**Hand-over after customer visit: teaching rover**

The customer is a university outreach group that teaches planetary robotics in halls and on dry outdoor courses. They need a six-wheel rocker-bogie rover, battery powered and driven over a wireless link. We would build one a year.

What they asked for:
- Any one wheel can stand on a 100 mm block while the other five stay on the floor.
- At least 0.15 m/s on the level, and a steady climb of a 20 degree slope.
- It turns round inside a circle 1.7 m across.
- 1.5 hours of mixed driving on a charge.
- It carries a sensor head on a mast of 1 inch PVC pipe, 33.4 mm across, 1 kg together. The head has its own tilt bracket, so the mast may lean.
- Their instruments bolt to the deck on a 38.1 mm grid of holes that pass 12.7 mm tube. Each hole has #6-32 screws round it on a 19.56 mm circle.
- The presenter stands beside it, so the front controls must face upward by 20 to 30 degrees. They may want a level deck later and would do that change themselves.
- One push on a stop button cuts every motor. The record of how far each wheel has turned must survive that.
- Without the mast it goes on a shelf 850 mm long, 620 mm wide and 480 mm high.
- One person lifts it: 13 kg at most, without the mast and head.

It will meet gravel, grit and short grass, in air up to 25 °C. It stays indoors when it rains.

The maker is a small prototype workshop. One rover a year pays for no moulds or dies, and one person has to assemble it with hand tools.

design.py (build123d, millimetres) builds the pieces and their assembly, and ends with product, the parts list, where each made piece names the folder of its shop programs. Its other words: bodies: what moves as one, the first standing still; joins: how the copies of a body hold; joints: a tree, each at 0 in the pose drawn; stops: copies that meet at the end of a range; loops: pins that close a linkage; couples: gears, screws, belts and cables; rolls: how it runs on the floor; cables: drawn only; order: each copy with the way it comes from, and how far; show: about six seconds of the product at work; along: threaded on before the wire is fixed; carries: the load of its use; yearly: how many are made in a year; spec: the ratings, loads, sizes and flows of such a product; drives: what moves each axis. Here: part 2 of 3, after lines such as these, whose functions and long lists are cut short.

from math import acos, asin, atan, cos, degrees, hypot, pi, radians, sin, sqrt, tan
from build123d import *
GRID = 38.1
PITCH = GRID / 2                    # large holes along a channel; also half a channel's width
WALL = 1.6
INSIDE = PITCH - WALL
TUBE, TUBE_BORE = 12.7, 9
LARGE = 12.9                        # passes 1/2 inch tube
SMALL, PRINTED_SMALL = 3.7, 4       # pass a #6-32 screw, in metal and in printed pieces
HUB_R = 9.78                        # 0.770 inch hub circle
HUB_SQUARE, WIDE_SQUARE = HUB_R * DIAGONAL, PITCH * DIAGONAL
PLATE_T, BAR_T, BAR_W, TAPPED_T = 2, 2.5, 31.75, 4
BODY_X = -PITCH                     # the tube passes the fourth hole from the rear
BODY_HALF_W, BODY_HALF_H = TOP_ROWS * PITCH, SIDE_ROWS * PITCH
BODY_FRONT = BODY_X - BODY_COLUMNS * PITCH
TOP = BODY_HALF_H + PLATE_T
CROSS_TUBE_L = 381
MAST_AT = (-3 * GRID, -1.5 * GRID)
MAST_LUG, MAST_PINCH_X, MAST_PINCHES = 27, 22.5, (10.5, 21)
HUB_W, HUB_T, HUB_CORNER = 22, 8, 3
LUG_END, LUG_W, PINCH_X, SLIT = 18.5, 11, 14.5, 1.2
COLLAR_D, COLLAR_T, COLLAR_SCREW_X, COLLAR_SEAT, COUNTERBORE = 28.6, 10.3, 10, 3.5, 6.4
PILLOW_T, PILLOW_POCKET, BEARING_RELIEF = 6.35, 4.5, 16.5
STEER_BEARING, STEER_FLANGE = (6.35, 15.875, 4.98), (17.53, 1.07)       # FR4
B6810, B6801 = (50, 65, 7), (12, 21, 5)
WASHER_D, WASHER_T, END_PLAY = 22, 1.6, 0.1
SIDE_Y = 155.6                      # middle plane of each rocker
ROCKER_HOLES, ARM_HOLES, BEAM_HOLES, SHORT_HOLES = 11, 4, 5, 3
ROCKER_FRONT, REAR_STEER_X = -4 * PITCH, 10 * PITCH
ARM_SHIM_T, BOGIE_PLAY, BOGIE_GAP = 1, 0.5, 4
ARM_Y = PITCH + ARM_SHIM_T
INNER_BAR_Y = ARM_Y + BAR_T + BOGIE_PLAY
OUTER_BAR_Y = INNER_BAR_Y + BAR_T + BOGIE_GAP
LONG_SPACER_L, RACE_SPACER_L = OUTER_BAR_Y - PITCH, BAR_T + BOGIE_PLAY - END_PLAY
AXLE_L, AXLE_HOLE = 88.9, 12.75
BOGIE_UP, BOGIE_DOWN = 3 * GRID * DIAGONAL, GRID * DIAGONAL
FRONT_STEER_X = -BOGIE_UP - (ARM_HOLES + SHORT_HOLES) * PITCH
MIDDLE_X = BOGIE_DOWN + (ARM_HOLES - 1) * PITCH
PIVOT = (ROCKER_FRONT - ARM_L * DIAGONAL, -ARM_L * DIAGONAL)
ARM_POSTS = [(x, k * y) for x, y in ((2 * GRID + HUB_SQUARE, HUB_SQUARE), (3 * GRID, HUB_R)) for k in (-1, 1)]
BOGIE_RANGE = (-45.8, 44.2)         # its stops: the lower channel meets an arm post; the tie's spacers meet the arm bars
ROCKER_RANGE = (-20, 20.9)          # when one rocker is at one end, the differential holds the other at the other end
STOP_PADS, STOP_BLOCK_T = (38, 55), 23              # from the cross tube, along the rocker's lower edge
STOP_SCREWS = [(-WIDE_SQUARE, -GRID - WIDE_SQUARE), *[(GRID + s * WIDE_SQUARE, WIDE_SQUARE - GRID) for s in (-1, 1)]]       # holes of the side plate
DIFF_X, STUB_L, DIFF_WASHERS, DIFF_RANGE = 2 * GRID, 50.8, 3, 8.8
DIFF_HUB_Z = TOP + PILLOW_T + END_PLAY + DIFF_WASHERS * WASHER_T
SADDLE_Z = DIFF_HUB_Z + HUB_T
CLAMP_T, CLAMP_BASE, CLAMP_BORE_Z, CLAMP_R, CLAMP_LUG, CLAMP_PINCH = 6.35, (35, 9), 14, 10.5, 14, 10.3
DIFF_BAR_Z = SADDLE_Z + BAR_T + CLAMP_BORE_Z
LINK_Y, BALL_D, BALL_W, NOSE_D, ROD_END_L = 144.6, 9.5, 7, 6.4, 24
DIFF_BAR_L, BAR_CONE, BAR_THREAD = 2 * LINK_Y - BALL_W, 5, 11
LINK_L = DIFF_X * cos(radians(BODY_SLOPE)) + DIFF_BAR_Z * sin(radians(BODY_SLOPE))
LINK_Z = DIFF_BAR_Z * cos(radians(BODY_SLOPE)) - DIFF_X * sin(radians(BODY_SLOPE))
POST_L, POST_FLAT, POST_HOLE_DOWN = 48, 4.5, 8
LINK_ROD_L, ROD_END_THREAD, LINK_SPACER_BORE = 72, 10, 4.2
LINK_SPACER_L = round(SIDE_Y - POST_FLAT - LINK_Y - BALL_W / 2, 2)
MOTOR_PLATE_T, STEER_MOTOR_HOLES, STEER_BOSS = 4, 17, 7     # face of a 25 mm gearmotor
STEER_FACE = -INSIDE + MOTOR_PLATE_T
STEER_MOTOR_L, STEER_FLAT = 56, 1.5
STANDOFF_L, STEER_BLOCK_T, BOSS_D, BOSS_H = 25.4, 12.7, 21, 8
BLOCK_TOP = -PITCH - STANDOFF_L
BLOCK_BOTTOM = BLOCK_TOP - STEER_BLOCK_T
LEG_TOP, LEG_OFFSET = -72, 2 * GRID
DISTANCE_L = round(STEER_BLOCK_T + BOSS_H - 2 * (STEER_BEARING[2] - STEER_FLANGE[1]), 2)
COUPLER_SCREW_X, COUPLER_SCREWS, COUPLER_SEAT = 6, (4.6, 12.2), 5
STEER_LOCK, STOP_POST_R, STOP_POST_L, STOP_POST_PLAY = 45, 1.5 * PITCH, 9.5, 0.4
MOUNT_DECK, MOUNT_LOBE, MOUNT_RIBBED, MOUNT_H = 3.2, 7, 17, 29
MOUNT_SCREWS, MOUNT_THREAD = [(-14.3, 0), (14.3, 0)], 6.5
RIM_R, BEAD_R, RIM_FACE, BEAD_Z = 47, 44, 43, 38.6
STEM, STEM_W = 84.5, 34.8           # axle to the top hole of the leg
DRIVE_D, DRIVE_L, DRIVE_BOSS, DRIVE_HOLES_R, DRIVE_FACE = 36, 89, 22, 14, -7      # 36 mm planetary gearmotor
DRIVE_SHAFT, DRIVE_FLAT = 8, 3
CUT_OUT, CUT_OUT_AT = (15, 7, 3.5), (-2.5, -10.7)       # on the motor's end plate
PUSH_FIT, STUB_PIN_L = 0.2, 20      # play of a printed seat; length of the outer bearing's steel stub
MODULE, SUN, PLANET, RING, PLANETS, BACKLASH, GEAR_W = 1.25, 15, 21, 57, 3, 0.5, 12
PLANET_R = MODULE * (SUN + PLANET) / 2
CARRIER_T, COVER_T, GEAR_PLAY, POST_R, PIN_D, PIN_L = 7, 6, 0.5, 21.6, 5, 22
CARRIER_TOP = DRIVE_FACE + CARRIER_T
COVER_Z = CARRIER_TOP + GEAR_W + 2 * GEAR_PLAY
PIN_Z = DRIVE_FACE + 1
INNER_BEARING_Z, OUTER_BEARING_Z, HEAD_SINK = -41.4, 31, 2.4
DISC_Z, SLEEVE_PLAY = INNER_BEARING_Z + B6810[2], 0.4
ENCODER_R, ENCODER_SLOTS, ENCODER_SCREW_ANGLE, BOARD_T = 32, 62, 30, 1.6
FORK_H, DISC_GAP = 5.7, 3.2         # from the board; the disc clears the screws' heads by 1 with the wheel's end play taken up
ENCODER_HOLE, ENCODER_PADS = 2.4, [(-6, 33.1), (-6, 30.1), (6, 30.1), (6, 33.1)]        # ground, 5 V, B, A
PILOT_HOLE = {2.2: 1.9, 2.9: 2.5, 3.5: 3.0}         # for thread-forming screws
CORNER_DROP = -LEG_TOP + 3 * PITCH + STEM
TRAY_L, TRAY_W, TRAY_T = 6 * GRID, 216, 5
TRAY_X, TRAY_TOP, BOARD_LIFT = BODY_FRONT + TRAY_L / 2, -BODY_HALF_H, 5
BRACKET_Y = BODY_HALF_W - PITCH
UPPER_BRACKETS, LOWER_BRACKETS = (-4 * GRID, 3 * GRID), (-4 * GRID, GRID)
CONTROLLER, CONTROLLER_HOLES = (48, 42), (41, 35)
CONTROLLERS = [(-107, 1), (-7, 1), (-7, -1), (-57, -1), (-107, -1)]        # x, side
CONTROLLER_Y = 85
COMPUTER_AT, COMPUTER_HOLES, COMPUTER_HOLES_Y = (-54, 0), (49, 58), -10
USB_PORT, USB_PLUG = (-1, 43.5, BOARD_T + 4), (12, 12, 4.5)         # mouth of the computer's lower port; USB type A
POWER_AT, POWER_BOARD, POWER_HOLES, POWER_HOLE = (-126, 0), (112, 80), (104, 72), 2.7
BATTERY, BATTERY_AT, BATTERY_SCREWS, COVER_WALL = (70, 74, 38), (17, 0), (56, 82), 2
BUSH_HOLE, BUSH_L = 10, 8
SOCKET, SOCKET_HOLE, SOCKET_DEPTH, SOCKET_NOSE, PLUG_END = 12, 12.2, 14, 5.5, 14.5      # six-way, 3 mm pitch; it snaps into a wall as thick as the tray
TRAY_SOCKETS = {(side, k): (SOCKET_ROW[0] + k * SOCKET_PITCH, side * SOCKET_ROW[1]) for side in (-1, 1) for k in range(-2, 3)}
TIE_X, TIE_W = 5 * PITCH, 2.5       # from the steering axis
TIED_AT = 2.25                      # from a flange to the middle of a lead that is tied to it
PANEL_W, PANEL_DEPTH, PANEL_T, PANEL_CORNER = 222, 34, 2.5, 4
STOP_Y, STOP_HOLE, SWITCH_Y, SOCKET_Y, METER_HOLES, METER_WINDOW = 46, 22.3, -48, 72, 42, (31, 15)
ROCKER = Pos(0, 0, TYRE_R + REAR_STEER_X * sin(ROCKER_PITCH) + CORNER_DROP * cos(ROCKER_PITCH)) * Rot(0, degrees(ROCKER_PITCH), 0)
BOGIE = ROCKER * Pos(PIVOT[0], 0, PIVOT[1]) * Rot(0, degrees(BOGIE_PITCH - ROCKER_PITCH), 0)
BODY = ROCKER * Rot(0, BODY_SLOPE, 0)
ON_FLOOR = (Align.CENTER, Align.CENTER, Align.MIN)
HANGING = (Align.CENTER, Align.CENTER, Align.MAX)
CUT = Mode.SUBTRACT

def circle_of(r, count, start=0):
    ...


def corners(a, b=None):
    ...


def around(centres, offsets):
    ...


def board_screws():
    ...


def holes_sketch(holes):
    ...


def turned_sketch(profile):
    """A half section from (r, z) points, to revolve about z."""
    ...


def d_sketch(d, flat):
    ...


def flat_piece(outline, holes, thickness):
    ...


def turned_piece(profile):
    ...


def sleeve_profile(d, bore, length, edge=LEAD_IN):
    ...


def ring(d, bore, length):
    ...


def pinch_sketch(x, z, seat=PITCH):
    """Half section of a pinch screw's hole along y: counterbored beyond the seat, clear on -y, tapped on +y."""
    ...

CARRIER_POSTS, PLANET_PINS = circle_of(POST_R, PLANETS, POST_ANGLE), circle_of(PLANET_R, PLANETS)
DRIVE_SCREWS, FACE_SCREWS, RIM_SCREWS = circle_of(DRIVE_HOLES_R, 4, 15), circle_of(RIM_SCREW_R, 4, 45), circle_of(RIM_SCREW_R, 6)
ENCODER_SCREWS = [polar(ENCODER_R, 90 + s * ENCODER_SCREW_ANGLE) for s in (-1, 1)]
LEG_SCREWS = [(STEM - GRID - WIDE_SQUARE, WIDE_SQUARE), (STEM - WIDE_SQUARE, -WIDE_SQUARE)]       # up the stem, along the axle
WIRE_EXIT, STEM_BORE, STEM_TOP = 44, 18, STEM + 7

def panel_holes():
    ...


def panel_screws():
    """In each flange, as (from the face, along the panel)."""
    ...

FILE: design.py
def make_switch_panel():
    """A cross member, its face down; both flanges are screwed to the front brackets."""
    with BuildPart() as p:
        with BuildSketch(Plane.XZ) as section:
            Rectangle(GRID, PANEL_DEPTH, align=(Align.CENTER, Align.MIN))
            fillet(section.vertices().group_by(Axis.Y)[0], 2 * PANEL_T)
            with Locations((0, PANEL_T)):
                RectangleRounded(GRID - 2 * PANEL_T, 2 * PANEL_DEPTH, PANEL_T, align=(Align.CENTER, Align.MIN), mode=CUT)
        extrude(amount=PANEL_W / 2, both=True)
        fillet(p.edges().filter_by(Axis.X).group_by(Axis.Z)[-1], PANEL_CORNER)
        extrude(Plane.YZ * holes_sketch({SMALL: [(y, z) for z, y in panel_screws()]}), GRID, both=True, mode=CUT)
        extrude(holes_sketch(panel_holes()), PANEL_T, mode=CUT)
        with BuildSketch():
            RectangleRounded(*reversed(METER_WINDOW), 1)
        extrude(amount=PANEL_T, mode=CUT)
    return p.part


def make_battery_cover():
    length, width, height = BATTERY
    screws = corners(*(v / 2 for v in BATTERY_SCREWS))
    with BuildPart() as p:
        with BuildSketch():
            RectangleRounded(length + 2 * COVER_WALL + 0.4, width + 2 * COVER_WALL + 0.4, 3)
            with Locations(*screws):
                Circle(4)
        extrude(amount=height + COVER_WALL)
        Box(length + 0.4, width + 0.4, height, align=ON_FLOOR, mode=CUT)
        Box(2 * length, width - 24, height - 8, align=ON_FLOOR, mode=CUT)
        Box(length - 26, 2 * width, height - 8, align=ON_FLOOR, mode=CUT)
        extrude(holes_sketch({PILOT_HOLE[3.5]: screws}), 13, mode=CUT)
    return p.part


def make_power_board():
    return flat_piece(RectangleRounded(*POWER_BOARD, 3), {POWER_HOLE: corners(*(v / 2 for v in POWER_HOLES))}, BOARD_T)


# ================================================================ bought parts
def screw(d, length, head_d, head_h, kind="button"):
    with BuildPart() as p:
        if kind == "countersunk":
            revolve(turned_sketch([(0, 0), (head_d / 2, 0), (d / 2, -head_h), (d / 2, -length), (0, -length)]), Axis.Z)
        else:
            tip = (0.1 * d, 0.8 * d) if kind == "tapping" else (0.38 * d, 0.12 * d)
            revolve(turned_sketch([(0, 0), (d / 2, 0), (d / 2, tip[1] - length), (tip[0], -length), (0, -length)]), Axis.Z)
            Cylinder(head_d / 2, head_h, align=ON_FLOOR)
            fillet(p.edges().sort_by(Axis.Z)[-1], head_h * {"button": 0.85, "tapping": 0.45, "socket": 0.1}[kind])
        with BuildSketch(Plane.XY.offset(0 if kind == "countersunk" else head_h)):
            if kind == "tapping":
                Rectangle(0.9 * d, 0.22 * d)
                Rectangle(0.22 * d, 0.9 * d)
            else:
                RegularPolygon(d * (0.45 if kind == "socket" else 0.33), 6)
        extrude(amount=-0.6 * head_h, mode=CUT)
    return p.part


def nut(d, flats, height):
    with BuildPart() as p:
        with BuildSketch():
            RegularPolygon(flats / 2, 6, major_radius=False)
            Circle(d / 2, mode=CUT)
        extrude(amount=height)
    return p.part


def rod(d, length):
    return turned_piece([(r, z - length) for r, z in sleeve_profile(d, 0, length, 0.12 * d)])


def inner_ring(size):
    bore, outside, width = size
    return ring(bore + 0.32 * (outside - bore), bore, width)


def outer_ring(size, flange=None):
    bore, outside, width = size
    inside = (bore + 0.32 * (outside - bore)) / 2 + 0.1
    lip = [(outside / 2, width - flange[1]), (flange[0] / 2, width - flange[1]), (flange[0] / 2, width)] if flange else [(outside / 2, width)]
    shield = inside + 0.17 * (outside - bore)
    return turned_piece([(inside, 0.3), (shield, 0.3), (shield, 0), (outside / 2, 0), *lip, (shield, width), (shield, width - 0.3), (inside, width - 0.3)])


def make_steering_motor():
    with BuildPart() as p:
        revolve(turned_sketch([(2.05, -2.5), (STEER_BOSS / 2, -2.5), (STEER_BOSS / 2, 0), (12.5, 0), (12.5, 25), (12.2, 25), (12.2, STEER_MOTOR_L),
                               (1, STEER_MOTOR_L), (1, STEER_MOTOR_L + 12), (0, STEER_MOTOR_L + 12), (0, 8), (2.05, 8)]), Axis.Z)
        with GridLocations(STEER_MOTOR_HOLES, 0, 2, 1):
            Cylinder(1.5, 6, align=ON_FLOOR, mode=CUT)
    return p.part


def motor_shaft(d, flat, out, boss):
    with BuildPart() as p:
        with Locations((0, 0, -boss)):
            Cylinder(d / 2, boss + 7.9, align=ON_FLOOR)
        extrude(Pos(0, 0, -out) * d_sketch(d, flat), out - boss)
    return p.part


def make_steering_encoder():
    with BuildPart() as p:
        with BuildSketch():
            Circle(12.5)
            Circle(2, mode=CUT)
        extrude(amount=BOARD_T)
        with Locations((0, 0, BOARD_T)):
            with Locations(Rot(0, 0, 135), Rot(0, 0, 225)), Locations((9.2, 0)):
                Box(1.6, 4, 5, align=ON_FLOOR)
    return p.part


def make_encoder_plug():
    with BuildPart() as p:
        Box(4.5, 12, 5, align=ON_FLOOR)
    return p.part


def make_drive_motor():
    with BuildPart() as p:
        revolve(turned_sketch([(DRIVE_SHAFT / 2 + 0.05, -2), (DRIVE_BOSS / 2, -2), (DRIVE_BOSS / 2, 0), (DRIVE_D / 2, 0), (DRIVE_D / 2, 32), (DRIVE_D / 2 - 0.2, 32),
                               (DRIVE_D / 2 - 0.2, DRIVE_L), (6.5, DRIVE_L), (6.5, DRIVE_L + 4), (0, DRIVE_L + 4), (0, 8), (DRIVE_SHAFT / 2 + 0.05, 8)]), Axis.Z)
        extrude(holes_sketch({3: [(x, -y) for x, y in DRIVE_SCREWS]}), 6, mode=CUT)
        with Locations((0, 0, DRIVE_L)), GridLocations(24, 0, 2, 1):
            Box(0.6, 3, 4, align=ON_FLOOR)
    return p.part


def make_infrared_fork():
    with BuildPart() as p:
        Box(4, 5.5, FORK_H, align=ON_FLOOR)
        with Locations((0, 0, 1.2)):
            Box(4, 3, FORK_H, align=ON_FLOOR, mode=CUT)
    return p.part


def make_thermal_cut_out():
    with BuildPart() as p:
        Box(*CUT_OUT, align=HANGING)
        fillet(p.edges().filter_by(Axis.X), 0.6)
    return p.part


def keyed_sketch(play):
    with BuildSketch() as s:
        Rectangle(9.6 + play, 6.6 + play)
        chamfer(s.vertices().group_by(Axis.Y)[0], 1.5)
    return s.sketch


def make_lead_socket():     # its flange lies on z = 0, and two barbed arms hold it from behind
    half, core = SOCKET / 2, 4.2
    with BuildPart() as p:
        with BuildSketch(Plane.XY.offset(-SOCKET_DEPTH)):
            RectangleRounded(SOCKET, 2 * core, 1)
        extrude(amount=SOCKET_DEPTH + SOCKET_NOSE)
        with BuildSketch():
            RectangleRounded(SOCKET + 2, SOCKET + 3, 1)
        extrude(amount=1.5)
        with BuildSketch(Plane.YZ):
            Polygon((core, -SOCKET_DEPTH), (half, -SOCKET_DEPTH), (half, -TRAY_T - 3), (half + 0.6, -TRAY_T), (half, -TRAY_T), (half, -1), (half - 0.8, -1),
                    (half - 0.8, 1.5 - SOCKET_DEPTH), (core, 1.5 - SOCKET_DEPTH), align=None)
            mirror(about=Plane.YZ)
            Polygon((core, 3.2), (core + 0.8, 3.2), (core, SOCKET_NOSE), align=None)        # catch for the plug's latch
        extrude(amount=2.5, both=True)
        extrude(Pos(0, 0, SOCKET_NOSE) * keyed_sketch(0.2), -8.5, mode=CUT)
    return p.part


def make_lead_plug():       # as it sits in the socket
    with BuildPart() as p:
        with BuildSketch(Plane.XY.offset(SOCKET_NOSE)):
            RectangleRounded(11, 8, 0.6)
        extrude(amount=PLUG_END - SOCKET_NOSE)
        extrude(Pos(0, 0, SOCKET_NOSE) * keyed_sketch(0), -8)
        with BuildSketch(Plane.YZ):
            Polygon((4, PLUG_END), (4, PLUG_END - 2), (5.1, PLUG_END - 2), (5.1, 3.2), (4.4, 3.2), (5.1, 1.8), (6.1, 1.8), (6.1, PLUG_END), align=None)
        extrude(amount=2, both=True)
    return p.part


def make_collar():
    with BuildPart() as p:
        revolve(turned_sketch(sleeve_profile(COLLAR_D, TUBE, COLLAR_T)), Axis.Z)
        Box(GRID, SLIT, GRID, align=(Align.MIN, Align.CENTER, Align.CENTER), mode=CUT)
        revolve(pinch_sketch(COLLAR_SCREW_X, COLLAR_T / 2), Axis((COLLAR_SCREW_X, 0, COLLAR_T / 2), (0, 1, 0)), mode=CUT)
        with BuildSketch(Plane.XZ.offset(COLLAR_SEAT)):
            SlotCenterPoint((COLLAR_D, COLLAR_T / 2), (COLLAR_SCREW_X, COLLAR_T / 2), COUNTERBORE)
        extrude(amount=COLLAR_D, mode=CUT)
    return p.part


def make_grommet():
    r, lip = LARGE / 2, 1.4
    return turned_piece([(r - 2, -lip), (r + 0.2, -lip), (r + 0.6, 0), (r, 0), (r, WALL), (r + 1.4, WALL), (r + 1, WALL + lip), (r - 2, WALL + lip)])


def make_cable_bush():      # drawn closed round its six wires
    r = BUSH_HOLE / 2
    return turned_piece([(2.1, -BUSH_L), (r - 0.4, -BUSH_L), (r + 0.3, 1.5 - BUSH_L), (r + 0.3, 0), (r + 1.4, 0), (r + 1.4, 1.5), (2.1, 1.5)])


def make_cable_tie():       # through two holes of a flange and round the leads
    with BuildPart() as p:
        with BuildSketch():
            with Locations((3, 0)):
                RectangleRounded(8, 2 * HUB_R - 0.6, 1)
                Rectangle(6, 2 * HUB_R - 2.6, mode=CUT)
        extrude(amount=TIE_W / 2, both=True)
        with Locations((8, 5, 0)):
            Box(3.5, 4.5, 4.5)
    return p.part


def make_rod_end():
    with BuildPart() as p:
        Cylinder(7, 5.2)
        with Locations(Pos(9, 0, 0) * Rot(0, 90, 0)):
            Cylinder(3.9, ROD_END_L - 9, align=ON_FLOOR)
            Cone(3.9, 2.6, 3, rotation=(180, 0, 0), align=ON_FLOOR)
        Sphere(BALL_D / 2 + 0.03, mode=CUT)
        with Locations(Pos(ROD_END_L, 0, 0) * Rot(0, 90, 0)):
            Cylinder(2, ROD_END_THREAD, align=HANGING, mode=CUT)
    return p.part


def make_rod_end_ball():
    with BuildPart() as p:
        Sphere(BALL_D / 2)
        Box(BALL_D + 1, BALL_D + 1, BALL_W, mode=Mode.INTERSECT)
        Cylinder(2.02, BALL_D, mode=CUT)
    return p.part


def module(size, holes, parts, ports=()):
    """A bought circuit board: outline, screw holes, its larger parts as (x, y, length, width, height), and the mouths of its USB ports."""
    with BuildPart() as p:
        with BuildSketch():
            RectangleRounded(*size, 2)
            with Locations(*holes):
                Circle(1.4, mode=CUT)
        extrude(amount=BOARD_T)
        for x, y, *box in parts:
            with Locations((x, y, BOARD_T)):
                Box(*box, align=ON_FLOOR)
        for mouth in ports:
            with Locations(mouth):      # its springs grip the plug's shell
                Box(USB_PLUG[0], 9, USB_PLUG[2] - 0.06, align=(Align.CENTER, Align.MAX, Align.CENTER), mode=CUT)
    return p.part


def make_motor_controller():
    return module(CONTROLLER, corners(*(v / 2 for v in CONTROLLER_HOLES)), [(0, 16, 30, 8, 10), (0, -16, 30, 7, 8), (-14, 2, 9, 9, 13), (5, 3, 20, 12, 2.4)])


def make_computer():
    holes = around([(0, COMPUTER_HOLES_Y)], corners(*(v / 2 for v in COMPUTER_HOLES)))
    return module((56, 85), holes, [(-24.5, -10, 5, 51, 8.5), (-19, 35, 14, 17, 16), (-1, 35, 14, 17, 16), (17.5, 33, 16, 21, 13.5), (22, -10, 11, 15, 6), (0, -15, 14, 14, 1.2)],
                  [Vector(USB_PORT) + (x, 0, z) for x in (-18, 0) for z in (0, 8)])


def make_serial_bridge():       # a USB stick; the origin is the mouth of its port
    with BuildPart() as p:
        with Locations((0, 3, 0)):
            Box(*USB_PLUG, align=(Align.CENTER, Align.MAX, Align.CENTER))
            Box(15, 32, BOARD_T, align=(Align.CENTER, Align.MIN, Align.CENTER))
        with Locations((0, 32, 0)):
            Box(12.7, 2.5, 9, align=ON_FLOOR)
    return p.part


def make_battery():
    with BuildPart() as p:
        Box(*BATTERY, align=ON_FLOOR)
        fillet(p.edges().filter_by(Axis.X), 8)
    return p.part


def make_stop_button():
    return turned_piece([(0, -36), (9.5, -36), (9.5, -16), (11, -16), (11, 0), (14, 0), (14, 4), (8, 4), (8, 12), (16, 12), (16, 17), (12, 21), (0, 22)])


def make_charge_socket():
    return turned_piece([(0, -16), (3, -16), (3, -10), (4, -10), (4, 0), (5, 0), (5, 2.5), (2.8, 2.5), (2.8, -7), (1, -7), (1, 1), (0, 1)])


def make_main_switch():
    with BuildPart() as p:
        Box(28, 16, 20, align=HANGING)
        revolve(turned_sketch([(0, 0), (6, 0), (6, 11), (1.8, 11), (2.8, 27), (0, 28)]), Axis.Z)
    return p.part


def make_voltmeter():
    with BuildPart() as p:
        with BuildSketch():
            RectangleRounded(METER_HOLES + 7, 20, 2)
            with GridLocations(METER_HOLES, 0, 2, 1):
                Circle(1.4, mode=CUT)
        extrude(amount=-BOARD_T)
        with BuildSketch():
            RectangleRounded(METER_WINDOW[0] - 1, METER_WINDOW[1] - 1, 1)
        extrude(amount=6)
    return p.part


# ================================================================ sub-assemblies: places, bodies and order
X, Y, Z = Vector(1, 0, 0), Vector(0, 1, 0), Vector(0, 0, 1)
places, bodies, kits = {}, {"body": []}, {}
joins, joints, stops, loops, couples, drives, rolling, cables, plugging = [], [], [], [], [], [], [], [], []
SCREW_L = {"Button screw 1/4": 6.35, "Button screw 3/8": 9.5, "Button screw 1/2": 12.7, "Button screw 3/4": 19.05,
           "Pinch screw 3/8": 9.5, "Pinch screw 1/2": 12.7, "Cap screw 5/8": 15.9, "Cap screw 1": 25.4, "Pinch screw 3/4": 19.05}
QUARTER, THREE_EIGHTHS, HALF, THREE_QUARTERS = list(SCREW_L)[:4]


def numbers(v, digits=4):
    return [round(c, digits) for c in v]


def facing(point, z_dir, x_dir=None):
    return Plane(origin=point, x_dir=x_dir, z_dir=z_dir).location


class Kit:
    """Pieces that are put together on the bench, in the frame given."""

    def __init__(self, name, frame, body):
        self.name, self.frame, self.body, self.steps = name, frame, body, []

    def point(self, *p):
        return numbers((self.frame * Pos(*p)).position)

    def way(self, v):
        return numbers((self.frame * Pos(v)).position - self.frame.position, 6)

    def run(self, *spots, body=None):
        """Points of a cable's way, each with its heading."""
        return [(body or self.body, Vector(self.point(*at)), Vector(self.way(Vector(heading).normalized()))) for at, heading in spots]

    def place(self, piece, place, body=None):
        places.setdefault(piece, []).append(self.frame * place)
        bodies.setdefault(body or self.body, []).append(copy := f"{piece}-{len(places[piece])}")
        return copy

    def step(self, copies, come, travel):
        self.steps.append({"put": copies, "from": self.way(come.normalized()), "travel": travel} if self.steps else {"put": copies})
        return copies

    def put(self, piece, place, come=Z, travel=40, body=None):
        return self.step([self.place(piece, place, body)], come, travel)[0]

    def many(self, piece, spots, come=Z, travel=40, body=None):
        return self.step([self.place(piece, spot, body) for spot in spots], come, travel)

    def screws(self, piece, face, points, travel=None, body=None):
        """Screws whose heads bear on the xy plane of face."""
        out = (face * Pos(Z)).position - face.position
        return self.many(piece, [face * Pos(*p) for p in points], out, travel or SCREW_L[piece] + 2, body)

    def bearing(self, name, place, come, inner, outer, travel=20):
        return self.step([self.place(f"{name} inner ring", place, inner), self.place(f"{name} outer ring", place, outer)], come, travel)

    def kit(self, name, place=Location(), body=None):
        return Kit(f"{self.name}, {name}", self.frame * place, body or self.body)

    def take(self, kit, come=Z, travel=60):
        first = not any("put" in step for step in self.steps)
        self.steps.append({"group": kit.name, "steps": kit.steps})
        self.steps.append({"put": ["@" + kit.name]} if first else {"put": ["@" + kit.name], "from": self.way(come.normalized()), "travel": travel})

    def hinge(self, name, on, moves, at, axis, **more):
        joints.append({"name": name, "type": "hinge", "on": on, "moves": moves, "at": self.point(*at), "axis": self.way(axis), **more})

    def pinch(self, hub, place, held, screw="Pinch screw 1/2", at=(PINCH_X, -LUG_W / 2, HUB_T / 2), body=None):
        self.screws(screw, place * facing(at, -Y), [(0, 0)], body=body)
        joins.append([hub, held, "clamp"])

    def collar(self, place, come, held, travel=40, body=None):
        collar = self.put("Collar", place, come, travel, body)
        self.pinch(collar, place, held, "Pinch screw 3/8", (COLLAR_SCREW_X, -COLLAR_SEAT, COLLAR_T / 2), body)

    def socket(self, place, wall):
        """A lead's socket, snapped into a wall. Its plug goes in when the harness is laid."""
        out = (place * Pos(Z)).position - place.position
        socket = self.put("Lead socket", place, out, SOCKET_DEPTH + 2)
        plug = self.place("Lead plug", place)
        plugging.append({"put": [plug], "from": self.way(out), "travel": 10})
        joins.extend([[socket, wall, "snap"], [plug, socket, "snap"]])

    def tie(self, place, held):
        """A cable tie through the flange of a channel; x of place points into the channel, z along it."""
        tie = self.place("Cable tie", place)
        self.steps.append({"put": [tie], "in_place": "tied"})
        joins.append([tie, held, "tie"])

    def pillow(self, name, place, shaft_body, piece="Pillow block"):
        """A block with its bearing; place is the middle of its open face, which a wall or a washer closes."""
        kit = self.kit(name, place * Pos(0, 0, -PILLOW_T))
        block = kit.put(piece, Location())
        rings = kit.bearing("Pivot bearing", Pos(0, 0, PILLOW_T - PILLOW_POCKET), Z, shaft_body, None)
        joins.append([rings[1], block, "press"])
        return kit


def wheel_unit(parent, name, place, housing_piece):
    kit, wheel, sun = parent.kit("wheel unit", place), f"{name} wheel", f"{name} sun"
    kits[wheel] = kit
    housing_copy = kit.put(housing_piece, Location())

    rim = kit.kit("inner rim", body=wheel)
    inner_rim = rim.put("Inner rim", Location())
    large = rim.bearing("Inner wheel bearing", Pos(0, 0, INNER_BEARING_Z), Z, kit.body, wheel)
    disc = rim.put("Encoder disc", Location())
    kit.take(rim)
    kit.put("Bearing sleeve", Pos(0, 0, DISC_Z))

    drive, face = kit.kit("carrier"), facing((0, 0, DRIVE_FACE), -Z, X)
    drive.put("Carrier", Location())
    motor = drive.step([drive.place("Drive motor", face), drive.place("Drive motor shaft", face, sun)], -Z, 40)
    drive.screws("Drive motor screw", Pos(0, 0, CARRIER_TOP - HEAD_SINK), DRIVE_SCREWS, 30)
    cut_out = drive.put("Thermal cut-out", Pos(*CUT_OUT_AT, DRIVE_FACE - DRIVE_L), -Z, 10)
    sensor = drive.kit("encoder", face * Rot(0, 0, 180))
    board = sensor.put("Encoder board", Location())
    fork = sensor.put("Infrared fork", Pos(0, ENCODER_R, BOARD_T))
    drive.take(sensor, -Z, 100)
    drive.screws("Encoder screw", face * Rot(0, 0, 180) * Pos(0, 0, BOARD_T), ENCODER_SCREWS, 10)
    drive.many("Planet pin", [Pos(x, y, PIN_Z) for x, y in PLANET_PINS])
    gears_z = CARRIER_TOP + GEAR_PLAY
    sun_gear = drive.put("Sun gear", Pos(0, 0, gears_z), body=sun)
    kit.take(drive, Z, 110)
    planets = [kit.put("Planet gear", Rot(0, 0, 360 * k / PLANETS) * Pos(PLANET_R, 0, gears_z), body=f"{name} planet {k + 1}") for k in range(PLANETS)]

    shod = kit.kit("barrel and tyre", body=wheel)
    barrel = shod.put("Rim barrel", Location())
    tyre = shod.step([shod.place("Tyre", Location()), shod.place("Foam insert", Location())], Z, 90)
    kit.take(shod, Z, 100)
    kit.screws("Rim screw", Pos(0, 0, HEAD_SINK - RIM_FACE) * Rot(180, 0, 0), RIM_SCREWS, 14, wheel)
    lid = kit.kit("cover")      # it shuts the greased gears in
    cover = lid.put("Carrier cover", Location())
    stub = lid.put("Stub pin", Pos(0, 0, OUTER_BEARING_Z + B6801[2] - STUB_PIN_L))
    kit.take(lid, Z, 40)
    kit.screws("Carrier screw", Pos(0, 0, COVER_Z + COVER_T), CARRIER_POSTS, 60)
    spoked = kit.kit("spoked face", body=wheel)
    spokes = spoked.put("Spoked face", Location())
    small = spoked.bearing("Outer wheel bearing", Pos(0, 0, OUTER_BEARING_Z), -Z, kit.body, wheel)
    kit.take(spoked, Z, 30)
    kit.screws("Rim screw", Pos(0, 0, RIM_FACE - HEAD_SINK), FACE_SCREWS, 14, wheel)
    if housing_piece == "Middle housing":
        joins.append([kit.put("Cable bush", facing((0, WIRE_EXIT, -LEG_OFFSET - STEM_W / 2), -Z), -Z, 12), housing_copy, "press"])
    else:
        kit.socket(facing((0, STEM_TOP, -LEG_OFFSET), Y, X), housing_copy)

    # The turning outer rings are bonded in. The inner rings stand still under the load, so they slide on and are shut in, like the pins and the sun.
    joins.extend([[large[1], inner_rim, "glue"], [small[1], spokes, "glue"], [stub, cover, "glue"], [disc, inner_rim, "glue"], [tyre[0], barrel, "glue"],
                  [fork, board, "solder"], [cut_out, motor[0], "glue"]])
    axle = Z if kit.way(Z)[1] < 0 else -Z           # a positive turn drives toward the bogie end
    kit.hinge(wheel, kit.body, wheel, (0, 0, 0), axle)
    kit.hinge(sun, kit.body, sun, (0, 0, 0), axle)
    for k, planet in enumerate(planets):
        kit.hinge(f"{name} planet {k + 1}", kit.body, f"{name} planet {k + 1}", (*PLANET_PINS[k], 0), axle)
        couples.append({"follows": f"{name} planet {k + 1}", "drive": wheel, "ratio": RING / PLANET, "between": [planet, barrel]})
    couples.append({"follows": sun, "drive": f"{name} planet 1", "ratio": -PLANET / SUN, "between": [sun_gear, planets[0]]})
    drives.append({"joint": wheel, "by": motor, "rated": 1.2, "peak": 2.5, "speed": 150})
    rolling.append([wheel, tyre[0]])
    return kit


def connector_screws(kit, face, side):
    """The two screws of a connector plate on one side of the joint."""
    kit.screws(QUARTER, face, [(side * (PITCH - WIDE_SQUARE), s * WIDE_SQUARE) for s in (-1, 1)])


def connectors(kit, joint, side):
    """Two connector plates inside a channel's flanges, screwed on one side; x of joint crosses it, y crosses the flanges."""
    faces = [joint * facing((0, s * PITCH, 0), s * Y, X) for s in (-1, 1)]
    for face in faces:
        kit.put("Connector plate", face * Pos(0, 0, -WALL - TAPPED_T), ((face * Pos(-side, 0, 0)).position - face.position))
        connector_screws(kit, face, side)
    return faces


def corner_unit(parent, name, place, toward):
    """Steering unit, leg and wheel; +y is outboard, and the channel runs from the axis toward +x or -x."""
    kit, leg = parent.kit(f"{name} corner", place), f"{name} leg"
    kits[f"{name} corner"] = kit
    kit.put("Short channel", Pos(min(0, toward) * GRID, 0, 0) * Rot(180, 0, 0))
    kit.put("Grommet", Pos(toward * GRID, 0, -PITCH))
    top = kit.kit("motor", Pos(0, 0, STEER_FACE) * Rot(0, 0, 90 - 90 * toward))
    top.put("Motor plate", Pos(0, 0, -MOTOR_PLATE_T))
    motor = top.step([top.place("Steering motor", Location()), top.place("Steering motor shaft", Rot(0, 0, 90 * toward), leg)], Z, 30)
    top.screws("Steering motor screw", facing((0, 0, -MOTOR_PLATE_T), -Z, X), [(s * STEER_MOTOR_HOLES / 2, 0) for s in (-1, 1)], 12)
    board = top.put("Steering encoder", Pos(0, 0, STEER_MOTOR_L))
    plug = top.put("Encoder plug", Pos(9.8, 0, STEER_MOTOR_L + BOARD_T))
    magnet_hub = top.put("Magnet hub", Pos(0, 0, STEER_MOTOR_L + 4.5))
    magnet = top.put("Encoder magnet", Pos(0, 0, STEER_MOTOR_L + 4.5))
    kit.take(top)
    block = kit.kit("bearing block")
    block_copy = block.put("Steering block", Pos(0, 0, BLOCK_BOTTOM))
    depth = STEER_BEARING[2] - STEER_FLANGE[1]
    lower = block.bearing("Steering bearing", facing((0, 0, BLOCK_BOTTOM + depth), -Z), -Z, leg, None)
    block.put("Distance sleeve", Pos(0, 0, BLOCK_BOTTOM + depth), body=leg)
    upper = block.bearing("Steering bearing", Pos(0, 0, BLOCK_BOTTOM + depth + DISTANCE_L), Z, leg, None)
    mount = block.put("Steering mount", Pos(0, 0, BLOCK_TOP + MOUNT_DECK))
    block.screws("Mount screw", Pos(0, 0, BLOCK_TOP + MOUNT_DECK), MOUNT_SCREWS, 10)
    block.many("Standoff", [Pos(x, y, BLOCK_TOP) for x, y in corners(WIDE_SQUARE)])
    block.screws(THREE_QUARTERS, facing((0, 0, BLOCK_BOTTOM), -Z, X), corners(WIDE_SQUARE))
    shaft = block.put("Steering shaft", Pos(0, 0, LEG_TOP) * Rot(0, 0, 90), -Z, 60, leg)
    coupler_place = Pos(0, 0, BLOCK_TOP + BOSS_H + STEER_FLANGE[1]) * Rot(0, 0, 90)
    coupler = block.put("Coupler", coupler_place, body=leg)
    block.pinch(coupler, coupler_place, shaft, at=(COUPLER_SCREW_X, -COUPLER_SEAT, COUPLER_SCREWS[0]), body=leg)
    kit.take(block, -Z)
    kit.pinch(coupler, coupler_place, motor[1], at=(COUPLER_SCREW_X, -COUPLER_SEAT, COUPLER_SCREWS[1]), body=leg)
    kit.screws(HALF, Pos(0, 0, STEER_FACE), corners(WIDE_SQUARE))       # last, when the coupler has brought the motor in line with the bearings

    frame = kit.kit("leg", body=leg)
    beam = frame.put("Leg beam", Pos(0, 0, LEG_TOP - PITCH) * Rot(0, 0, -90))
    hub_place = Pos(0, 0, LEG_TOP) * Rot(0, 0, 180)
    hub = frame.put("Steering hub", hub_place)
    frame.put("Backing plate", Pos(0, 0, LEG_TOP - WALL - BAR_T), -Z)
    frame.screws("Cap screw 5/8", facing((0, 0, LEG_TOP - WALL - BAR_T), -Z, X), corners(HUB_SQUARE))
    frame.put("Steering gear", Pos(0, 0, LEG_TOP + HUB_T))
    post = frame.put("Stop post", Pos(0, -STOP_POST_R, LEG_TOP))
    frame.screws(THREE_EIGHTHS, facing((0, 0, LEG_TOP - WALL), -Z, X), [(0, STOP_POST_R)])
    faces = connectors(frame, facing((0, -LEG_OFFSET, LEG_TOP - GRID), -Y, Z), 1)
    frame.put("Short channel", facing((0, -LEG_OFFSET, LEG_TOP - GRID - PITCH), -Y, -Z), -Z)
    for face in faces:
        connector_screws(frame, face, -1)
    frame.take(wheel_unit(frame, name, facing((0, 0, -CORNER_DROP), Y, -X), "Corner housing"), -Z, 90)
    for s in (-1, 1):
        frame.many("Stem screw", [facing((s * PITCH, z - LEG_OFFSET, y - CORNER_DROP), s * X) for y, z in LEG_SCREWS], s * X, 12)
    frame.tie(facing((-toward * PITCH, 0, LEG_TOP - PITCH), toward * Y, toward * X), beam)      # it keeps the wheel's lead off the tyre
    frame.put("Thrust spacer", Pos(0, 0, LEG_TOP + HUB_T))
    kit.take(frame, -Z, 40)
    kit.pinch(hub, hub_place, shaft, body=leg)

    joins.extend([[board, motor[0], "solder"], [plug, board, "solder"], [magnet, magnet_hub, "glue"], *([pair[1], block_copy, "press"] for pair in (lower, upper))])
    joins.append([magnet_hub, motor[0], "press"])
    # The outer rings are pressed in on the bench. The shaft slides through the inner rings and their sleeve, which coupler and thrust spacer shut in.
    # The encoder only counts: after switching on, each leg runs at its rated current to a stop, and straight ahead is 45 degrees from there.
    kit.hinge(f"{name} steering", kit.body, leg, (0, 0, BLOCK_TOP), Z, range=[-STEER_LOCK, STEER_LOCK])
    stops.extend({"joint": f"{name} steering", "at": s * STEER_LOCK, "between": [post, mount]} for s in (-1, 1))
    # A 25 mm spur gearhead allows 0.4 N m for long and 0.8 N m briefly. A tyre that carries 25 N scrubs at about 0.3 N m.
    drives.append({"joint": f"{name} steering", "by": motor, "rated": 0.4, "peak": 0.8, "speed": 120})
    return kit


def hung_corner(kit, arm, name, x, z, side, toward):
    """Joins a corner unit to the end of an arm, and ties its leads there; toward: the way from its axis to that arm."""
    faces = connectors(kit, Pos(x + toward * SHORT_HOLES * PITCH, 0, z), toward)
    kit.take(corner_unit(kit, name, Pos(x, 0, z) * Rot(0, 0, 90 - 90 * side), toward * side), -toward * X)
    for face in faces:
        connector_screws(kit, face, -toward)
    kit.tie(facing((x + toward * TIE_X, -side * PITCH, z), X, side * Y), arm)


def beside(s, y, x=0, z=0):
    """A flat piece's place, upright, from y outward on the side s."""
    return facing((x, s * y, z), s * Y, X)

def bogie_unit(rocker, name, side, stop_post, stop_bar):
    kit = Kit(f"{name} bogie", BOGIE * Pos(0, side * SIDE_Y, 0), f"{name} bogie")
    kits[kit.body], slope, down = kit, Rot(0, 45, 0), Vector(1, 0, -1)
    kit.put("Channel bracket", slope * Pos(-GRID, 0, 0))
    tie_screws, spacers, arms = [(-GRID, k * HUB_R) for k in (-1, 1)], {}, {}
    for s in (-1, 1):
        kit.put("Screw plate", slope * beside(s, INSIDE - TAPPED_T, -GRID) * Rot(0, 0, 45), down)
        spacers[s] = kit.many("Short spacer", [slope * beside(s, PITCH) * Pos(*p) for p in tie_screws], s * Y)
        kit.put("Inner bar", slope * beside(s, INNER_BAR_Y), s * Y)
        kit.many("Short spacer", [slope * beside(s, INNER_BAR_Y + BAR_T) * Pos(*p) for p in tie_screws], s * Y)
        outer = kit.kit(f"outer bar {s:+}", slope * beside(s, OUTER_BAR_Y))
        block = outer.put("Bogie block", Pos(0, 0, -BOGIE_GAP))
        rings = outer.bearing("Pivot bearing", Pos(0, 0, -BOGIE_GAP), Z, rocker.body, None)
        outer.put("Outer bar", Location())
        outer.screws(QUARTER, Pos(0, 0, BAR_T), [(-PITCH, 0), (PITCH, 0)])
        kit.take(outer, s * Y)
        kit.screws(THREE_QUARTERS, slope * beside(s, OUTER_BAR_Y + BAR_T), tie_screws)
        kit.put("Race spacer", beside(s, ARM_Y + BAR_T), -s * Y, 10, rocker.body)
        joins.append([rings[1], block, "press"])
    for x, z, way, turn in ((BOGIE_DOWN, -BOGIE_DOWN, 1, Rot(0, 0, 0)), (-BOGIE_UP, BOGIE_UP, -1, Rot(0, 180, 0))):
        arms[way] = kit.put("Bogie channel", Pos(x, 0, z) * turn, way * X)
        for s in (-1, 1):
            kit.put("Screw plate", beside(s, INSIDE - TAPPED_T, x, z), -way * Z)
            kit.many("Long spacer", [beside(s, PITCH, x, z) * Pos(*p) for p in corners(HUB_SQUARE)], Vector(way, 0, -0.4 * way), 50)
            kit.screws(THREE_QUARTERS, beside(s, OUTER_BAR_Y + BAR_T, x, z), corners(HUB_SQUARE))
    axle = facing((MIDDLE_X, side * LEG_OFFSET, -BOGIE_DOWN - STEM), side * Y, -side * X)
    kit.take(wheel_unit(kit, f"{name} middle", axle, "Middle housing"), -Z, 60)
    kit.screws("Stem screw", Pos(MIDDLE_X, 0, PITCH - BOGIE_DOWN), corners(WIDE_SQUARE), 12)
    hung_corner(kit, arms[-1], f"{name} front", FRONT_STEER_X, BOGIE_UP, side, 1)
    # The ground moves it, as a wheel climbs an obstacle.
    kit.hinge(kit.body, rocker.body, kit.body, (0, 0, 0), Y, range=list(BOGIE_RANGE), holds_by="load")
    stops.extend({"joint": kit.body, "at": angle, "between": pair} for angle, pair in zip(BOGIE_RANGE, ([arms[1], stop_post], [spacers[-1][1], stop_bar])))
    return kit


def link_unit(rocker, name, side):
    """Two rod ends on a threaded rod, locked by nuts. It sets the deck's slope; with the post's hub one hole further forward, and stops printed to suit,
    it shortens to 100.5 for a level deck."""
    kit = rocker.kit("link", Pos(0, side * (LINK_Y - SIDE_Y), LINK_Z), f"{name} link")
    kit.put("Link rod", facing(((LINK_L + LINK_ROD_L) / 2, 0, 0), X))
    for x, way, ball_body in ((0, X, rocker.body), (LINK_L, -X, "differential")):
        kit.put("Lock nut", facing((x + way.X * ROD_END_L, 0, 0), way), -way, 20)
        eye = facing((x, 0, 0), Y, way)
        kit.step([kit.place("Rod end", eye), kit.place("Rod end ball", eye, ball_body)], -way, 20)
    joints.append({"name": kit.body, "type": "ball", "on": "differential", "moves": kit.body, "at": kit.point(LINK_L, 0, 0), "axis": kit.way(Y),
                   "range": {"tilt": [-10, 10], "lean": [-8, 8], "turn": [-25, 25]}})
    loops.append({"between": [kit.body, rocker.body], "type": "ball", "at": kit.point(0, 0, 0), "axis": kit.way(Y)})
    return kit


def rocker_unit(name, side, stop):
    kit = Kit(f"{name} rocker", ROCKER * Pos(0, side * SIDE_Y, 0), f"{name} rocker")
    kits[kit.body] = kit
    # The ground moves it too. Both rockers meet their stops together, so the links carry only the body's pitch.
    kit.hinge(kit.body, "body", kit.body, (0, 0, 0), Y, range=list(ROCKER_RANGE), holds_by="load")
    long_arm = kit.put("Rocker channel", Pos(ROCKER_FRONT, 0, 0))
    stops.extend({"joint": kit.body, "at": angle, "between": [long_arm, stop]} for angle in ROCKER_RANGE)
    hub = kit.put("Tube hub", Pos(0, 0, PITCH))
    kit.screws(THREE_EIGHTHS, facing((0, 0, INSIDE), -Z, X), corners(HUB_SQUARE))
    post = kit.put("Link post", Pos(0, 0, LINK_Z + POST_HOLE_DOWN - POST_L) * Rot(0, 0, -90 * side))
    kit.pinch(hub, Pos(0, 0, PITCH), post)
    arm, bars = facing((PIVOT[0], 0, PIVOT[1]), Vector(-1, 0, 1), Vector(1, 0, 1)), {}
    for s in (-1, 1):
        kit.take(kit.pillow(f"pillow block {s:+}", beside(s, INSIDE), "body"), -Z)
        kit.screws(THREE_EIGHTHS, beside(s, PITCH), corners(WIDE_SQUARE))
        kit.put("Screw plate", beside(s, INSIDE - TAPPED_T, ROCKER_FRONT), -X)
        kit.put("Arm shim", beside(s, PITCH, ROCKER_FRONT), s * Y)
        if s > 0:
            posts = kit.many("Arm post", [arm * beside(1, -ARM_Y) * Pos(*p) for p in ARM_POSTS], Y)
        bars[s] = kit.put("Arm bar", arm * beside(s, ARM_Y), s * Y)
        kit.screws(THREE_EIGHTHS, beside(s, ARM_Y + BAR_T, ROCKER_FRONT), corners(HUB_SQUARE))
    for s in (-1, 1):
        kit.screws(THREE_EIGHTHS, arm * beside(s, ARM_Y + BAR_T), ARM_POSTS)
    hung_corner(kit, long_arm, f"{name} rear", REAR_STEER_X, 0, side, -1)
    kit.take(bogie_unit(kit, name, side, posts[1], bars[-1]), Vector(-1, 0, -1), 80)
    axle = kit.put("Bogie axle", beside(1, -AXLE_L / 2, *PIVOT), side * Y, 100)
    for s in (-1, 1):
        kit.put("Race spacer", beside(s, OUTER_BAR_Y, *PIVOT), s * Y)
        kit.collar(facing((PIVOT[0], s * (OUTER_BAR_Y + RACE_SPACER_L), PIVOT[1]), s * Y, s * X), s * Y, axle)
    kit.put("Link spacer", beside(-side, POST_FLAT, 0, LINK_Z), -side * Y)
    kit.take(link_unit(kit, name, side), -side * Y)
    kit.screws("Post screw", beside(-side, POST_FLAT + LINK_SPACER_L + BALL_W, 0, LINK_Z), [(0, 0)], 22)
    return kit


def tray_unit(rover):
    kit, floor = rover.kit("tray"), Pos(0, 0, TRAY_TOP)
    tray = kit.put("Tray", floor * Pos(0, 0, -TRAY_T))
    kit.many("Board spacer", [floor * Pos(*p) for p in board_screws()])
    deck = floor * Pos(0, 0, BOARD_LIFT)
    kit.many("Motor controller", [controller_place(k) for k in range(len(CONTROLLERS))])
    computer = kit.put("Computer", deck * Pos(*COMPUTER_AT))
    kit.put("Power board", POWER_PLACE)
    kit.screws("Board screw", deck * Pos(0, 0, BOARD_T), board_screws(), 30)
    joins.append([kit.put("Serial bridge", deck * Pos(*COMPUTER_AT) * Pos(USB_PORT), Y, 12), computer, "press"])
    for (side, _), p in TRAY_SOCKETS.items():
        kit.socket(facing((*p, TRAY_TOP - TRAY_T), -Z, -side * X), tray)
    kit.put("Battery", floor * Pos(*BATTERY_AT), Z, 50)
    kit.put("Battery cover", floor * Pos(*BATTERY_AT), Z, 50)
    kit.screws("Cover screw", facing((*BATTERY_AT, TRAY_TOP - TRAY_T), -Z, X), corners(*(v / 2 for v in BATTERY_SCREWS)), 20)
    return kit


def panel_unit(rover):
    kit = rover.kit("panel", Pos(BODY_FRONT, 0, 0))
    kit.put("Switch panel", facing((0, 0, 0), X, -Z))
    front = lambda y, x=0: facing((x, y, 0), -X, Y)
    kit.put("Stop button", front(STOP_Y), -X, 50)
    kit.put("Stop button nut", front(STOP_Y, PANEL_T + 3), X, 50)
    kit.put("Charge socket", front(SOCKET_Y), -X)
    kit.put("Charge socket nut", front(SOCKET_Y, PANEL_T + 2), X)
    kit.put("Main switch", front(SWITCH_Y, PANEL_T), X)
    kit.put("Main switch nut", front(SWITCH_Y), -X)
    kit.put("Voltmeter", front(0, PANEL_T), X)
    kit.screws("Meter screw", facing((PANEL_T + BOARD_T, 0, 0), X, Y), [(s * METER_HOLES / 2, 0) for s in (-1, 1)], 10)
    kit.many("Screw plate", [facing((PITCH, s * BRACKET_Y, up * (PITCH - PANEL_T)), -up * Z, X) for s in (-1, 1) for up in (-1, 1)], X)
    rover.take(kit, -X)
    for up in (-1, 1):
        screws = [rover.place(THREE_EIGHTHS, facing((BODY_FRONT + x, y, up * (PITCH + WALL)), up * Z)) for x, y in panel_screws()]
        rover.steps.append({"put": screws, "path": [rover.way(up * Z * 11), rover.way(-X * GRID)]})      # in by the brackets' open ends


def controller_place(k):
    x, s = CONTROLLERS[k]
    return Pos(x, s * CONTROLLER_Y, TRAY_TOP + BOARD_LIFT) * Rot(0, 0, 90 + 90 * s)      # terminals inboard


POWER_PLACE = Pos(*POWER_AT, TRAY_TOP + BOARD_LIFT) * Rot(0, 0, -90)


def differential_unit(rover):
    # The rockers turn it through the links, and their stops end its range.
    rover.hinge("differential", "body", "differential", (DIFF_X, 0, TOP), Z, range=[-DIFF_RANGE, DIFF_RANGE], holds_by="load")
    low = BODY_HALF_H - LONG_SPACER_L
    rover.many("Long spacer", [Pos(DIFF_X + x, y, low) for x, y in corners(WIDE_SQUARE)], -Z)
    lower = rover.pillow("lower pivot block", facing((DIFF_X, 0, low - PILLOW_T), -Z, X), "differential")
    upper = rover.pillow("upper pivot block", facing((DIFF_X, 0, TOP), -Z, X), "differential", "Top bearing block")
    rover.take(lower, -Z)
    rover.take(upper)
    rover.screws("Cap screw 1", Pos(DIFF_X, 0, TOP + PILLOW_T), corners(WIDE_SQUARE))
    for k in range(DIFF_WASHERS):
        rover.put("Thrust washer", Pos(DIFF_X, 0, DIFF_HUB_Z - (DIFF_WASHERS - k) * WASHER_T), body="differential")
    kit = rover.kit("differential", Pos(DIFF_X, 0, SADDLE_Z), "differential")
    kit.put("Saddle plate", Location())
    hub_place = Pos(0, 0, -HUB_T) * Rot(0, 0, -90)
    hub = kit.put("Tube hub", hub_place, -Z)
    kit.screws(THREE_EIGHTHS, Pos(0, 0, BAR_T), corners(HUB_SQUARE))
    stub = kit.put("Differential stub", Pos(0, 0, -STUB_L), -Z)
    kit.pinch(hub, hub_place, stub)
    clamp_places = [facing((0, s * WIDE_SQUARE - CLAMP_T / 2, BAR_T + CLAMP_BORE_Z), Y, Z) * Pos(0, 0, CLAMP_T) * Rot(180, 0, 0) for s in (-1, 1)]
    clamps = kit.many("Bar clamp", clamp_places)
    kit.screws(THREE_EIGHTHS, facing((0, 0, 0), -Z, X), corners(WIDE_SQUARE))
    bar = kit.put("Differential bar", beside(1, -DIFF_BAR_L / 2, 0, BAR_T + CLAMP_BORE_Z), Y, 160)
    for clamp, place in zip(clamps, clamp_places):
        kit.pinch(clamp, place, bar, "Pinch screw 3/4", (CLAMP_PINCH, -CLAMP_R, CLAMP_T / 2))
    rover.take(kit)     # the stub slides through both bearings; the hub above and the collar below hold it, on their washers
    under = low - PILLOW_T - END_PLAY
    rover.put("Thrust washer", Pos(DIFF_X, 0, under - WASHER_T), -Z, body="differential")
    rover.collar(facing((DIFF_X, 0, under - WASHER_T), -Z, Y) * Rot(0, 0, 180), -Z, stub, body="differential")


def build_rover():
    kit, pair, other_pair = Kit("rover", BODY, "body"), corners(HUB_SQUARE)[::2], corners(HUB_SQUARE)[1::2]
    kits["body"] = kit
    kit.put("Top plate", Pos(BODY_X, 0, BODY_HALF_H))
    mast = Pos(*MAST_AT, TOP)
    kit.put("Mast socket", mast)
    kit.screws(QUARTER, mast * facing((0, 0, -PLATE_T), -Z, X), corners(HUB_SQUARE))
    kit.screws("Pinch screw 1/2", mast * facing((MAST_PINCH_X, -LUG_W / 2, 0), -Y, Z), [(z, 0) for z in MAST_PINCHES])
    differential_unit(kit)
    hubs, rocker_stops = [], {}
    for s in (-1, 1):
        wall = kit.kit(f"side wall {s:+}")
        upright = lambda y, thickness, x=0: facing((x, s * (y + thickness / 2) + thickness / 2, 0), -Y, X)      # the same way up on both sides
        wall.put("Side plate", upright(BODY_HALF_W, PLATE_T, BODY_X))
        for x, z in [(x, GRID) for x in UPPER_BRACKETS] + [(x, -GRID) for x in LOWER_BRACKETS]:
            wall.put("Rear bracket" if x == UPPER_BRACKETS[1] else "Channel bracket", beside(s, BRACKET_Y, x, z), -s * Y)
            wall.put("Screw plate", beside(s, BRACKET_Y + INSIDE - TAPPED_T, x, z), -s * Y)
            wall.screws(THREE_EIGHTHS, beside(s, BODY_HALF_W + PLATE_T, x, z), other_pair if s < 0 and x == LOWER_BRACKETS[1] else pair)
        rocker_stops[s] = wall.put("Rocker stop", upright(BODY_HALF_W + PLATE_T, STOP_BLOCK_T), s * Y)
        wall.many("Stop screw", [facing((x, s * (BODY_HALF_W - WALL * (x > PITCH)), z), -s * Y) for x, z in STOP_SCREWS], -s * Y, 20)
        hub_place = facing((0, s * BODY_HALF_W, 0), -s * Y, s * X)
        hubs.append((wall.put("Tube hub", hub_place, -s * Y), hub_place))
        wall.screws(THREE_EIGHTHS, beside(s, BODY_HALF_W + PLATE_T), corners(HUB_SQUARE))
        kit.take(wall, s * Y)
        spots = [(x, s * BRACKET_Y) for x in UPPER_BRACKETS]
        kit.many("Screw plate", [Pos(*p, GRID + INSIDE - TAPPED_T) for p in spots], -s * Y)
        kit.screws(THREE_EIGHTHS, Pos(0, 0, TOP), around(spots, pair))
    tube_copy = kit.put("Cross tube", beside(1, -CROSS_TUBE_L / 2), Y, 330)
    for hub, place in hubs:
        kit.pinch(hub, place, tube_copy)
    panel_unit(kit)
    spots = [(x, s * BRACKET_Y) for x in LOWER_BRACKETS for s in (-1, 1)]
    kit.many("Screw plate", [Pos(*p, -GRID - INSIDE) for p in spots], -X)
    kit.many(QUARTER, [facing((*p, TRAY_TOP), -Z) for p in around(spots, other_pair)], -Z, 10)      # they keep the screw plates in while the tray is out
    kit.take(tray_unit(kit), -Z, 90)
    kit.many(HALF, [facing((*p, TRAY_TOP - TRAY_T), -Z) for p in around(spots, pair)], -Z, 15)
    for name, s in (("left", -1), ("right", 1)):
        inner, outer = SIDE_Y - PITCH - END_PLAY - WASHER_T, SIDE_Y + PITCH + END_PLAY
        kit.collar(facing((0, s * inner, 0), -s * Y, -s * X), s * Y, tube_copy, 80)
        kit.put("Thrust washer", beside(s, inner), s * Y, 70)
        kit.take(rocker_unit(name, s, rocker_stops[s]), s * Y, 70)
        kit.put("Thrust washer", beside(s, outer), s * Y)
        kit.collar(facing((0, s * (outer + WASHER_T), 0), s * Y, s * X), s * Y, tube_copy)
        kit.screws("Bar screw", beside(s, LINK_Y + BALL_W / 2, DIFF_X, DIFF_BAR_Z), [(0, 0)], 20, "differential")
    return kit.steps + plugging


order = build_rover()


# ================================================================ cables
WHEEL_COLOURS, STEERING_COLOURS = ("white", "#e8641e", "black", "red", "blue", "#0f8a78"), ("red", "black", "green", "blue", "yellow", "white")
MOTOR_WIRE, SIGNAL_WIRE, POWER_WIRE, BUNDLE_R, FAN_R, LANE = 1.3, 1, 3, 1.35, 2.6, 3
DECK = TRAY_TOP + BOARD_LIFT + BOARD_T
SLOPE = Vector(1, 0, -1).normalized()       # along the bogie's bars
UP_ARM = Vector(1, 0, 1).normalized()


def cable(d, colour, way):
    cables.append({"d": d, "finish": f"{colour} plastic", "through": [[body, numbers(at, 2), numbers(heading, 3)] for body, at, heading in way]})


def strands(way, fanned=()):
    """Six wires that lie round a way without twisting; at the points in fanned they spread to the contacts of a plug."""
    before = way[0][2]
    across, wires = before.cross(X).normalized() if abs(before.X) < 0.9 else Y, [[] for _ in range(6)]
    for k, (body, at, heading) in enumerate(way):
        across, before = (across - (before + heading) * across.dot(heading) / (1 + before.dot(heading))).normalized(), heading
        for wire, (u, v) in zip(wires, circle_of(FAN_R if k in fanned or k - len(way) in fanned else BUNDLE_R, 6)):
            wire.append((body, at + across * u + heading.cross(across) * v, heading))
    return wires


def quarter(centre, start, end, r):
    """A right-angle bend about centre, from the heading start to the heading end."""
    return [(Vector(centre) + (start * sin(a) - end * cos(a)) * r, start * cos(a) + end * sin(a)) for a in (0, pi / 4, pi / 2)]


def wheel_tails(kit):
    """From one of the motor's tags, the cut-out on the other, and the encoder board's four pads, along the groove and into the stem."""
    tag_z, groove = DRIVE_FACE - DRIVE_L - 2, 21.3
    x, y = CUT_OUT_AT[0] + CUT_OUT[0] / 2, CUT_OUT_AT[1]
    cable(MOTOR_WIRE, WHEEL_COLOURS[1], kit.run(*quarter((x, y + 5.5, tag_z), X, Y, 7), ((12, -1.5, tag_z), Y)))
    starts = {-1: [((-12, 1.5, tag_z), Y)], 1: [*quarter((x, y + 5.5, tag_z), X, Y, 4), ((x + 4, 3, tag_z), Y)]}
    tails = [kit.run(*starts[s], *quarter((s, groove - 4.8, tag_z + 4.8), Y, Z, 4.8), *quarter((s, groove + 5, -LEG_OFFSET - 6.2), Z, Y, 5)) for s in (-1, 1)]
    for (x, y), lane in zip(ENCODER_PADS, (-0.7, -1.9, 1.9, 0.7)):
        tails.append(kit.run(((-x, y, DRIVE_FACE + 0.3), (x, -1, 1.5)), *quarter((-lane, groove + 2.6, DRIVE_FACE - 1.6), -Y, -Z, 3.8),
                             *quarter((-lane, groove + 3.8, 6.2 - LEG_OFFSET), -Z, Y, 5)))
    return tails


def lead(colours, *lengths):
    """A motor's six wires, from lengths that follow each other."""
    for k, colour in enumerate(colours):
        cable(MOTOR_WIRE if k < 2 else SIGNAL_WIRE, colour, [point for length in lengths for point in length[k]])


def to_tray(side, slot):
    """Down past the rocker's stop, under the side plate and up to a plug of the tray."""
    x, y = TRAY_SOCKETS[side, slot]
    end = TRAY_TOP - TRAY_T - PLUG_END
    return kits["body"].run(((x + 12, side * (SIDE_Y - 5), TRAY_TOP + 3), (0, -0.3 * side, -1)), ((x + 4, side * BODY_HALF_W, end), (-0.1, -side, -0.35)),
                            *quarter((x, y + side * 10, end - 4), -side * Y, Z, 10), ((x, y, end), Z))


def to_controller(colours, socket, controller, channel, *over):
    """From a socket of the tray to the terminals and the encoder header of one channel (-1 or 1) of a controller."""
    body, start = kits["body"], Vector(*TRAY_SOCKETS[socket], TRAY_TOP - TRAY_T + SOCKET_DEPTH)
    ends = [(channel * x, 16, BOARD_T + 10) for x in (7.5, 12.5)] + [(channel * x, -16, BOARD_T + 8) for x in (5.5, 8, 10.5, 13)]
    wires = []
    for k, (wire, end) in enumerate(zip(strands(body.run((start, Z), (start + Z * 8, Z), *over), [0]), ends)):
        last, end = Vector(over[-1][0]) if over else start, (controller_place(controller) * Pos(end)).position
        top, along = (last + end) / 2, Vector(end.X - last.X, end.Y - last.Y)
        wires.append(wire + body.run(((top.X, top.Y, -22 + channel + 0.6 * k), along), (end, -Z)))
    lead(colours, wires)


def corner_leads(name, side, end, controller):
    front, corner, rocker, bogie = end == "front", kits[f"{name} {end} corner"], kits[f"{name} rocker"], kits[f"{name} bogie"]
    t, leg, wheel = side if front else -side, f"{name} {end} leg", kits[f"{name} {end} wheel"]      # t: the way to the arm
    steering_slot, wheel_slot = (-2, -1) if front else (2, 1)

    def trunk(lane, slot):
        y, hinge = Y * side * lane, Vector(PIVOT[0], 0, PIVOT[1])
        if front:
            way = bogie.run((y + (8 - BOGIE_UP, 0, BOGIE_UP - 2), X), (y + (-53, 0, 64), (0.5, 0, -1)), (y - SLOPE * 50, SLOPE), (y - SLOPE * 24, SLOPE),
                            (y - SLOPE * 9 + UP_ARM * 7, SLOPE + UP_ARM))
            way += rocker.run((y + hinge + UP_ARM * 2 * GRID, UP_ARM), (y + hinge + UP_ARM * 3 * GRID, UP_ARM), (y + (ROCKER_FRONT + 16, 0, -3), X), (y + (-34, 0, -20), (0.2, 0, -1)))
        else:
            way = rocker.run((y + (55, 0, 0), -X), (y + (24, 0, -22), (-0.5, 0, -1)))
        return way + to_tray(side, slot)

    tied = lambda z: [((t * (TIE_X + x), TIED_AT - INSIDE, z), t * X) for x in (-4, 4)]
    plug_z = STEER_FACE + STEER_MOTOR_L + BOARD_T + 2.5
    tails = [corner.run(((t * 12.05, 1.5 * k - 3.75, plug_z), t * X)) for k in range(6)]
    loop = [((t * 50, -10, 47), (t, -0.1, -0.1)), ((t * 78, -12, 35), -Z), ((t * 62, -7, 22), (-t, 0.2, -0.5)), ((t * 53, -LANE, 8), (0.2 * t, 0, -1))] if front else \
           [((t * 32, -6, 49), (t, -0.2, -0.1)), ((t * 46, -8, 30), -Z)]
    lead(STEERING_COLOURS, tails, strands(corner.run(*loop, ((t * 68, -7, 2), (t, -0.3, 0)), *tied(2.1)) + trunk(-LANE, steering_slot), [-1]))
    to_controller(STEERING_COLOURS, (side, steering_slot), controller, 1)

    lead(WHEEL_COLOURS, wheel_tails(wheel), strands(wheel.run(((0, 40, -LEG_OFFSET), Y), ((0, STEM_TOP - SOCKET_DEPTH, -LEG_OFFSET), Y)), [-1]))
    plug_z = STEM_TOP + PLUG_END - CORNER_DROP
    way = corner.run(((0, -LEG_OFFSET, plug_z), Z), *quarter((0, 10 - LEG_OFFSET, plug_z + 4), Z, Y, 10), ((-t * 7, -36, -113), (-0.2 * t, 1, 0)),
                     *[((t * (TIED_AT - INSIDE), y, LEG_TOP - PITCH), Y) for y in (-4, 4)], ((t * 6, 33, -86), (t, 0.3, 0.3)), body=leg)
    way += corner.run(((t * 39, 19, -62), (0.2 * t, -0.6, 1)), ((t * GRID, 0, -26), Z), ((t * GRID, 0, -14), Z),
                      ((t * 56, 0, -2), t * X), *tied(-2.1))
    lead(WHEEL_COLOURS, strands(way + trunk(LANE, wheel_slot), [0, -1]))
    to_controller(WHEEL_COLOURS, (side, wheel_slot), controller, -1)
